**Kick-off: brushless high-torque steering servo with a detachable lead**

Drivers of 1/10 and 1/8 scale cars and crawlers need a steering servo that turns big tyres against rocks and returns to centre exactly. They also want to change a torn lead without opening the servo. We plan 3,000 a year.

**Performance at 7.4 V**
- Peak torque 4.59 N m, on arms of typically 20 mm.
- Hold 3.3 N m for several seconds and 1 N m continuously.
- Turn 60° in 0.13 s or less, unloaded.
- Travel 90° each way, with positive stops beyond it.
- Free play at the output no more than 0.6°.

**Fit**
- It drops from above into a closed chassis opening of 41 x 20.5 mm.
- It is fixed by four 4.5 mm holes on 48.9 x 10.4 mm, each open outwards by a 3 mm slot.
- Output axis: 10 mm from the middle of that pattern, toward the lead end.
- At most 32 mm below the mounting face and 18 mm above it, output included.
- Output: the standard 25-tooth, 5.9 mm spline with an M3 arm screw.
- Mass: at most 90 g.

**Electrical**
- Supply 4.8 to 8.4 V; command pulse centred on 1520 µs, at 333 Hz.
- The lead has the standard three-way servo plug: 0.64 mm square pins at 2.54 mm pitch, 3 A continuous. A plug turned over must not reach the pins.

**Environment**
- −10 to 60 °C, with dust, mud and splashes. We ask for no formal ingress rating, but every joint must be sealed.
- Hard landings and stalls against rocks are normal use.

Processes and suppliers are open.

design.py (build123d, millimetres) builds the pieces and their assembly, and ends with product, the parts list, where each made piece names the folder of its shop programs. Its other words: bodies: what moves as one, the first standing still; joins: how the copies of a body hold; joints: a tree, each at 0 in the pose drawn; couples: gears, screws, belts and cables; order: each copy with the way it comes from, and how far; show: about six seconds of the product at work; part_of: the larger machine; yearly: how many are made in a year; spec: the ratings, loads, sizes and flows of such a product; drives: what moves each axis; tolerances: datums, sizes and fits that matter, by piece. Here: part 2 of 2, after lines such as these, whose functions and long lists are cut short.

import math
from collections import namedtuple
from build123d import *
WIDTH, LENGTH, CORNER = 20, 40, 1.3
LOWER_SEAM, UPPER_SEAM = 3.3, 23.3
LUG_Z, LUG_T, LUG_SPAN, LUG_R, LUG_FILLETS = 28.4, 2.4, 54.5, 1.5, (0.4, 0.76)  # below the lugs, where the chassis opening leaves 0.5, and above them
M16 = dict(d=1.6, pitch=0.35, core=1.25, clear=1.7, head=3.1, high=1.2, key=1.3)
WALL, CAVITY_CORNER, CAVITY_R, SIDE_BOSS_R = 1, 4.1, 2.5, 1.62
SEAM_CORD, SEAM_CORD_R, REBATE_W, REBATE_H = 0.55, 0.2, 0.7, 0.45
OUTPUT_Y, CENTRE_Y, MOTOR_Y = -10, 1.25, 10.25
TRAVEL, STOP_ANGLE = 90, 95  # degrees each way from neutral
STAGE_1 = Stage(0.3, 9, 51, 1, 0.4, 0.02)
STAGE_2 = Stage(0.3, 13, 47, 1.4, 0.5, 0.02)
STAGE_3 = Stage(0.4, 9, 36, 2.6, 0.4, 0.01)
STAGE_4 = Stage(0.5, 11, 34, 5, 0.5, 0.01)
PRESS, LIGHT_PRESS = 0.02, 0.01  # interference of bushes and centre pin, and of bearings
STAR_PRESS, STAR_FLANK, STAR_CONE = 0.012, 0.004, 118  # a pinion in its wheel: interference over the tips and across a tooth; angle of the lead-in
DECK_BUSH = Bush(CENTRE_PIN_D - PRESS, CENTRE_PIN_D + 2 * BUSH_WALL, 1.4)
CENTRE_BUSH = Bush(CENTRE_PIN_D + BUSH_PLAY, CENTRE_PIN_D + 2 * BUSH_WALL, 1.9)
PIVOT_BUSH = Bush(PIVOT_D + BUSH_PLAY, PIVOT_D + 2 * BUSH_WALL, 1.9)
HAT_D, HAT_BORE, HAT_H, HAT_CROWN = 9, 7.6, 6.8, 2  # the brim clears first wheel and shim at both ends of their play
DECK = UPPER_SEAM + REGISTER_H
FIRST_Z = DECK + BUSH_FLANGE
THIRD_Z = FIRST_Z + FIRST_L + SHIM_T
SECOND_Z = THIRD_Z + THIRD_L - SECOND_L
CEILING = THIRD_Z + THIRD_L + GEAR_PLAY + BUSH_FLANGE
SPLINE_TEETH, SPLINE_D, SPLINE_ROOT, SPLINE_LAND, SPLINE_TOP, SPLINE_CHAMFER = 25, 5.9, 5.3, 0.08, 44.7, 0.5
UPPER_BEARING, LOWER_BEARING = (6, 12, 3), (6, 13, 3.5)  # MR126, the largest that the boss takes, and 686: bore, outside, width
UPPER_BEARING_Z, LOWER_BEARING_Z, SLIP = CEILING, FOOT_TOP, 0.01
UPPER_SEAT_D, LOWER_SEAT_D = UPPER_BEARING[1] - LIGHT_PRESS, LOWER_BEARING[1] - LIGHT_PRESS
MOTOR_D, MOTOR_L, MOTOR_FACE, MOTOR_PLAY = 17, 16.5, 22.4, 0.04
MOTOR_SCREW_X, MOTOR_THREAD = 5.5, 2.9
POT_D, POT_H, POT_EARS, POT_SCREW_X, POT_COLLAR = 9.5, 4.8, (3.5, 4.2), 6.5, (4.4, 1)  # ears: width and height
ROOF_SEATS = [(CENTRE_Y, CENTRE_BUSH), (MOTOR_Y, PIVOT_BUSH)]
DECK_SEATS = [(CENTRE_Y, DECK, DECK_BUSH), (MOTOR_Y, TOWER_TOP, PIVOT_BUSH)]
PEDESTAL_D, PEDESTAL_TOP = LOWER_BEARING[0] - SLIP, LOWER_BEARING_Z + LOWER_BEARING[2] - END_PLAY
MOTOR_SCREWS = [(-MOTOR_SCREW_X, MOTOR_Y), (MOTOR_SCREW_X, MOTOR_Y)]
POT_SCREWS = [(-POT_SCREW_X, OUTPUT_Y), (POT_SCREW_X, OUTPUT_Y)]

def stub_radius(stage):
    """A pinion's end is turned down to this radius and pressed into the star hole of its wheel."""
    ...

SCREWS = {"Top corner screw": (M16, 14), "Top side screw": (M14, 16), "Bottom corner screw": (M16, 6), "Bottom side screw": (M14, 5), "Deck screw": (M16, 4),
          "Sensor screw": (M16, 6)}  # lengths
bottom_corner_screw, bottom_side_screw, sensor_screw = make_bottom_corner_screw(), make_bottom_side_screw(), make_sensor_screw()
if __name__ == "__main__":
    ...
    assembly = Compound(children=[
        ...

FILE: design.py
        *[Location((x, y, DECK)) * sensor_screw for x, y in POT_SCREWS],  # Sensor screw
    ])


def copies(name, *numbers):
    return [f"{name}-{n}" for n in numbers]


def made(name, material, finish):
    return {name: {"folder": name.lower().replace(" ", "_"), "material": material, "finish": finish}}


def hinge(name, y, z, **more):
    return {"name": name, "type": "hinge", "on": "case", "moves": name, "at": [0, y, z], "axis": [0, 0, 1], **more}


def mesh(follows, drive, stage, between):
    return {"follows": follows, "drive": drive, "ratio": -stage.wheel / stage.pinion, "between": between}


def star_fit(gear, stage, stub, height):
    """The stub is ground on the pinion's axis, and the wheel is hobbed on its star hole."""
    diameter = 2 * stub_radius(stage)
    return {f"{gear} pinion": {"features": [{"at": [0, 0, stub / 2], "d": diameter, "position": 0.03}]},
            f"{gear} wheel": {"features": [{"at": [0, 0, height], "d": diameter - STAR_PRESS, "position": 0.04}]}}


def seat(y, z, diameter, size="JS7"):
    return {"at": [0, y, z], "d": diameter, "size": size}


def rebate_floor(seam):
    return {"at": [WIDTH / 2 - WALL + REBATE_W / 2, MOTOR_Y, seam + REBATE_H], "place": 0.02}


ALUMINIUM, GEAR_STEEL, BRONZE, ANODISED = "aluminium 6061-T6", "case-hardening steel 16MnCr5", "phosphor bronze", "#1c1c1e anodised aluminium"
MOTOR = "brushless inner-rotor motor 17 x 16.5 with Hall sensors, 7.4 V, 3400 KV, 0.7 ohm, 23.4 mN m at 8.4 A peak"
POTENTIOMETER = "servo potentiometer 5k linear, 220 degrees, flatted shaft 3 mm, board legs"
HEADER = "raised angled pin header 1x3, 2.54 mm pitch, gold plated, 3 A"
STACKING_HEADERS = ["Stacking header-1", "Short stacking header-1"]
UP, DOWN, OUTSIDE = [0, 0, 1], [0, 0, -1], [0, -1, 0]

product = {
    "name": "Brushless high-torque servo",
    "yearly": 3000,
    "pieces": {
        **made("Top case", ALUMINIUM, ANODISED),
        **made("Middle case", ALUMINIUM, ANODISED),
        **made("Bottom cover", ALUMINIUM, ANODISED),
        **made("Label plate", "PC", "#202022 plastic"),
        **made("Insulating sheet", "PET", "white plastic"),
        **made("Motor insulator", "PET", "white plastic"),
        **made("Board pad", "foam", "grey foam"),
        **made("Seam ring", "silicone", "black rubber"),
        **made("Socket surround", "rubber NBR", "black rubber"),
        **made("Socket shroud", "PBT-GF30", "black plastic"),
        **made("Motor pinion", GEAR_STEEL, "steel"),
        **made("First wheel", GEAR_STEEL, "steel"),
        **made("First pinion", GEAR_STEEL, "steel"),
        **made("Second wheel", GEAR_STEEL, "steel"),
        **made("Second pinion", GEAR_STEEL, "steel"),
        **made("Third wheel", GEAR_STEEL, "steel"),
        **made("Third pinion", GEAR_STEEL, "steel"),
        **made("Output gear", GEAR_STEEL, "steel"),
        **made("Centre pin", "bearing steel 100Cr6", "steel"),
        **made("Deck bush", BRONZE, "bronze"),
        **made("Centre bush", BRONZE, "bronze"),
        **made("Pivot bush", BRONZE, "bronze"),
        **made("Sensor coupler", "acetal (POM)", "white plastic"),
        **made("Power board", "FR4", "green plastic"),
        **made("Control board", "FR4", "green plastic"),
        "Motor stator": {"bought": MOTOR, "material": "steel", "finish": "nickel", "grams": 15,
                         "threads": [{"male": False, "d": M16["d"], "pitch": M16["pitch"], "from": [x, 0, 0], "to": [x, 0, -MOTOR_THREAD]} for x, _ in MOTOR_SCREWS]},
        "Motor rotor": {"bought": MOTOR, "material": "steel", "finish": "steel", "grams": 4.2},
        "Potentiometer body": {"bought": POTENTIOMETER, "material": "PBT-GF30", "finish": "#27496d plastic", "grams": 0.6,
                               "threads": [{"male": False, "d": M16["d"], "pitch": M16["pitch"], "from": [x, 0, 0], "to": [x, 0, -POT_EARS[1]]} for x, _ in POT_SCREWS]},
        "Potentiometer shaft": {"bought": POTENTIOMETER, "material": "brass", "finish": "brass", "grams": 0.7},
        "Potentiometer leg": {"bought": POTENTIOMETER, "material": "brass", "finish": "tin", "grams": 0.01},
        "Stacking header": {"bought": "board stacking pin header 1x7, 1.27 mm pitch, 8 mm high", "material": "brass", "finish": "gold", "grams": 0.15},
        "Short stacking header": {"bought": "board stacking pin header 1x6, 1.27 mm pitch, 8 mm high", "material": "brass", "finish": "gold", "grams": 0.13},
        "Socket header": {"bought": HEADER, "material": "PBT-GF30", "finish": "black plastic", "grams": 0.15},
        "Contact pin": {"bought": HEADER, "material": "brass", "finish": "gold", "grams": 0.05},
        "Upper bearing inner ring": {"bought": "ball bearing MR126 6 x 12 x 3, open, greased", "material": "bearing steel", "finish": "steel", "grams": 0.45},
        "Upper bearing outer ring": {"bought": "ball bearing MR126 6 x 12 x 3, open, greased", "material": "bearing steel", "finish": "steel", "grams": 0.8},
        "Lower bearing inner ring": {"bought": "ball bearing 686 6 x 13 x 3.5, open, greased", "material": "bearing steel", "finish": "steel", "grams": 0.6},
        "Lower bearing outer ring": {"bought": "ball bearing 686 6 x 13 x 3.5, open, greased", "material": "bearing steel", "finish": "steel", "grams": 1.3},
        "Thrust shim": {"bought": "shim washer 2.6 x 4 x 0.1, stainless", "material": "stainless steel", "finish": "steel"},
        "Shaft seal": {"bought": "O-ring 5.8 x 0.8 NBR", "material": "rubber NBR", "finish": "black rubber"},
        **{name: {"bought": f"button head socket screw M{size['d']} x {length}, nickel plated, thread lock", "material": "steel", "finish": "nickel",
                  "threads": [{"male": True, "d": size["d"], "pitch": size["pitch"], "from": [0, 0, 0], "to": [0, 0, -length]}]} for name, (size, length) in SCREWS.items()},
    },
    "bodies": {
        "case": ["Middle case-1"],
        "output": ["Output gear-1", "Sensor coupler-1", "Potentiometer shaft-1", "Upper bearing inner ring-1", "Lower bearing outer ring-1"],
        "third gear": ["Third wheel-1", "Third pinion-1"],
        "second gear": ["Second wheel-1", "Second pinion-1"],
        "first gear": ["First wheel-1", "First pinion-1"],
        "rotor": ["Motor rotor-1", "Motor pinion-1"],
    },
    "joins": [
        ["Motor pinion-1", "Motor rotor-1", "glue"],  # the flat carries the torque, retaining compound keeps it on
        *[[f"{gear} pinion-1", f"{gear} wheel-1", "press"] for gear in ("First", "Second", "Third")],
        *[[copy, "Output gear-1", "press"] for copy in ("Sensor coupler-1", "Lower bearing outer ring-1")],
        *[[copy, "Middle case-1", "press"] for copy in ("Deck bush-1", "Pivot bush-1")],
        ["Centre pin-1", "Deck bush-1", "press"],
        *[[copy, "Top case-1", "press"] for copy in ("Centre bush-1", "Pivot bush-2", "Upper bearing outer ring-1")],
        *[[copy, "Power board-1", "solder"] for copy in STACKING_HEADERS + copies("Contact pin", 1, 2, 3) + ["Motor stator-1"]],
        *[[copy, "Control board-1", "solder"] for copy in STACKING_HEADERS + copies("Potentiometer leg", 1, 2, 3)],
        *[["Socket shroud-1", copy, "press"] for copy in copies("Contact pin", 1, 2, 3)],
        ["Socket surround-1", "Middle case-1", "snap"],
        ["Label plate-1", "Top case-1", "glue"],
        ["Insulating sheet-1", "Bottom cover-1", "glue"],
        ["Board pad-1", "Insulating sheet-1", "glue"],
        ["Motor insulator-1", "Motor stator-1", "glue"],
    ],
    "joints": [
        hinge("output", OUTPUT_Y, UPPER_BEARING_Z, range=[-TRAVEL, TRAVEL]),
        hinge("third gear", CENTRE_Y, THIRD_Z),
        hinge("second gear", MOTOR_Y, SECOND_Z),
        hinge("first gear", CENTRE_Y, FIRST_Z),
        hinge("rotor", MOTOR_Y, MOTOR_FACE),
    ],
    "couples": [
        mesh("third gear", "output", STAGE_4, ["Third pinion-1", "Output gear-1"]),
        mesh("second gear", "third gear", STAGE_3, ["Second pinion-1", "Third wheel-1"]),
        mesh("first gear", "second gear", STAGE_2, ["First pinion-1", "Second wheel-1"]),
        mesh("rotor", "first gear", STAGE_1, ["Motor pinion-1", "First wheel-1"]),
    ],
    # Greased, the train passes 0.78: 23.4 mN m x 253 x 0.78 = 4.6 N m at the peak; 23,000 rpm / 253 = 60 degrees in 0.11 s
    "drives": [{"joint": "output", "by": ["Motor stator-1", "Motor rotor-1"], "rated": 3.7, "peak": 4.59, "speed": 545, "brake": False}],
    # Rails
    #   VBAT  4.8 to 7.4 V (8.4 V at most): the receiver's lead, through the socket's middle pin, to the bridge and its gate drivers
    #         the bridge chops the winding's current at 8.4 A, which takes 7 A from 7.4 V; the standard servo plug bears 3 A for good
    #         (3 N m) and the peak for moments only
    #   +3V3  30 mA: the regulator on the power board, for the controller, the Hall sensors, the shunt amplifier, thermistor and potentiometer
    # Loads and inputs; every lead is a pin in a board, so there is no cable inside
    #   motor phases   six-MOSFET bridge on the power board; the motor's three terminals are soldered into it
    #   Hall sensors   five motor terminals in the power board, then a stacking header, to the controller's timer inputs
    #   potentiometer  three legs in the control board, to the controller's converter
    #   thermistor     on the control board, against the wall of the motor's bore, to the converter
    #   command pulse  the socket's third pin, then a stacking header, to a capture input; there is no brake, fan or stop button
    "order": [
        {"put": ["Middle case-1"]},
        {"put": ["Deck bush-1", "Pivot bush-1"], "from": UP, "travel": 10},
        # every bore, pivot, thrust face and mesh gets molybdenum disulphide gear grease as it goes in, 0.4 g in all
        {"group": "first gear", "steps": [{"put": ["First wheel-1"]}, {"put": ["First pinion-1"], "from": UP, "travel": 5}]},
        {"put": ["@first gear"], "from": [1, 0, 0], "travel": 20},
        {"put": ["Centre pin-1"], "from": UP, "travel": 12},
        {"group": "motor", "steps": [
            {"put": ["Motor stator-1", "Motor rotor-1"]},
            {"put": ["Motor pinion-1"], "from": UP, "travel": 5},
            {"put": ["Motor insulator-1"], "from": DOWN, "travel": 5}]},
        {"put": ["@motor"], "from": DOWN, "travel": 26},
        {"put": copies("Deck screw", 1, 2), "from": UP, "travel": 18},
        {"group": "boards", "steps": [
            {"put": ["Power board-1"]},
            {"put": ["Socket header-1"] + copies("Contact pin", 1, 2, 3), "from": UP, "travel": 5},
            {"put": ["Socket shroud-1"], "from": OUTSIDE, "travel": 14},
            {"put": STACKING_HEADERS, "from": UP, "travel": 8},
            {"put": ["Control board-1"], "from": UP, "travel": 5},
            {"put": ["Potentiometer body-1", "Potentiometer shaft-1"] + copies("Potentiometer leg", 1, 2, 3), "from": UP, "travel": 5}]},
        {"put": ["@boards"], "from": DOWN, "travel": 30},
        {"put": copies("Sensor screw", 1, 2), "from": UP, "travel": 20},
        {"put": ["Socket surround-1"], "from": OUTSIDE, "travel": 16},
        {"group": "cover", "steps": [
            {"put": ["Bottom cover-1"]},
            {"put": ["Insulating sheet-1"], "from": UP, "travel": 6},
            {"put": ["Board pad-1"], "from": UP, "travel": 6},
            {"put": ["Seam ring-2"], "from": UP, "travel": 4}]},
        {"put": ["@cover"], "from": DOWN, "travel": 6},
        {"put": copies("Bottom corner screw", 1, 2, 3, 4) + copies("Bottom side screw", 1, 2), "from": DOWN, "travel": 10},
        {"put": ["Seam ring-1"], "from": UP, "travel": 16},
        {"group": "second gear", "steps": [{"put": ["Second wheel-1"]}, {"put": ["Second pinion-1"], "from": UP, "travel": 7}]},
        {"put": ["@second gear"], "from": UP, "travel": 14},
        {"group": "output gear", "steps": [
            {"put": ["Output gear-1"]},
            {"put": ["Sensor coupler-1"], "from": DOWN, "travel": 7},
            {"put": ["Lower bearing outer ring-1", "Lower bearing inner ring-1"], "from": DOWN, "travel": 5}]},
        {"put": ["@output gear"], "from": UP, "travel": 14},
        {"put": ["Thrust shim-1"], "from": UP, "travel": 18},
        {"group": "third gear", "steps": [{"put": ["Third wheel-1"]}, {"put": ["Third pinion-1"], "from": DOWN, "travel": 5}]},
        {"put": ["@third gear"], "from": UP, "travel": 18},
        {"group": "top", "steps": [
            {"put": ["Top case-1"]},
            {"put": ["Centre bush-1", "Pivot bush-2", "Shaft seal-1"], "from": DOWN, "travel": 18},
            {"put": ["Upper bearing outer ring-1", "Upper bearing inner ring-1"], "from": DOWN, "travel": 18}]},
        {"put": ["@top"], "from": UP, "travel": 24},
        {"put": copies("Top corner screw", 1, 2, 3, 4) + copies("Top side screw", 1, 2), "from": UP, "travel": 26},
        {"put": ["Label plate-1"], "from": UP, "travel": 8},
    ],
    "show": [
        {"move": {"output": TRAVEL}, "seconds": 1.2},
        {"move": {"output": -TRAVEL}, "seconds": 2},
        {"move": {"output": TRAVEL / 2}, "seconds": 1.2},
        {"move": {"output": -TRAVEL / 2}, "seconds": 0.9},
        {"move": {"output": 0}, "seconds": 0.7},
    ],
    # Seats and journals are masked in the anodising bath, and keep these sizes
    "tolerances": {
        "Top case": {"datums": [[0, -LENGTH / 2 + 0.2, UPPER_SEAM]],
                     "features": [rebate_floor(UPPER_SEAM), seat(OUTPUT_Y, CEILING + UPPER_BEARING[2] / 2, UPPER_SEAT_D, "H6"),
                                  *[seat(y, CEILING + size.depth / 2, size.seat) for y, size in ROOF_SEATS]]},
        "Middle case": {"datums": [[0, -LENGTH / 2 + 0.2, LOWER_SEAM]],
                        "features": [rebate_floor(LOWER_SEAM), seat(OUTPUT_Y, LOWER_BEARING_Z + LOWER_BEARING[2] / 2, PEDESTAL_D, "h7"),
                                     *[seat(y, z - size.depth / 2, size.seat) for y, z, size in DECK_SEATS]]},
        **{name: {"features": [seat(0, -size.depth / 2, size.seat + PRESS, "js6")]} for name, size in (("Deck bush", DECK_BUSH), ("Centre bush", CENTRE_BUSH), ("Pivot bush", PIVOT_BUSH))},
        **star_fit("First", STAGE_2, STAGE_1.width, STAGE_1.width / 2), **star_fit("Second", STAGE_3, HAT_CROWN, HAT_H - HAT_CROWN / 2),
        **star_fit("Third", STAGE_4, STAGE_3.width, STAGE_3.width / 2),
    },
    "part_of": "radio-controlled model car",
    "spec": {"size": [WIDTH, LUG_SPAN, SPLINE_TOP], "grams": 72, "volts": 7.4, "celsius": [-10, 60], "mates": [["Output gear-1", "M3"]],
             "loads": [{"joint": "output", "newton_metres": 4.59}]},
}
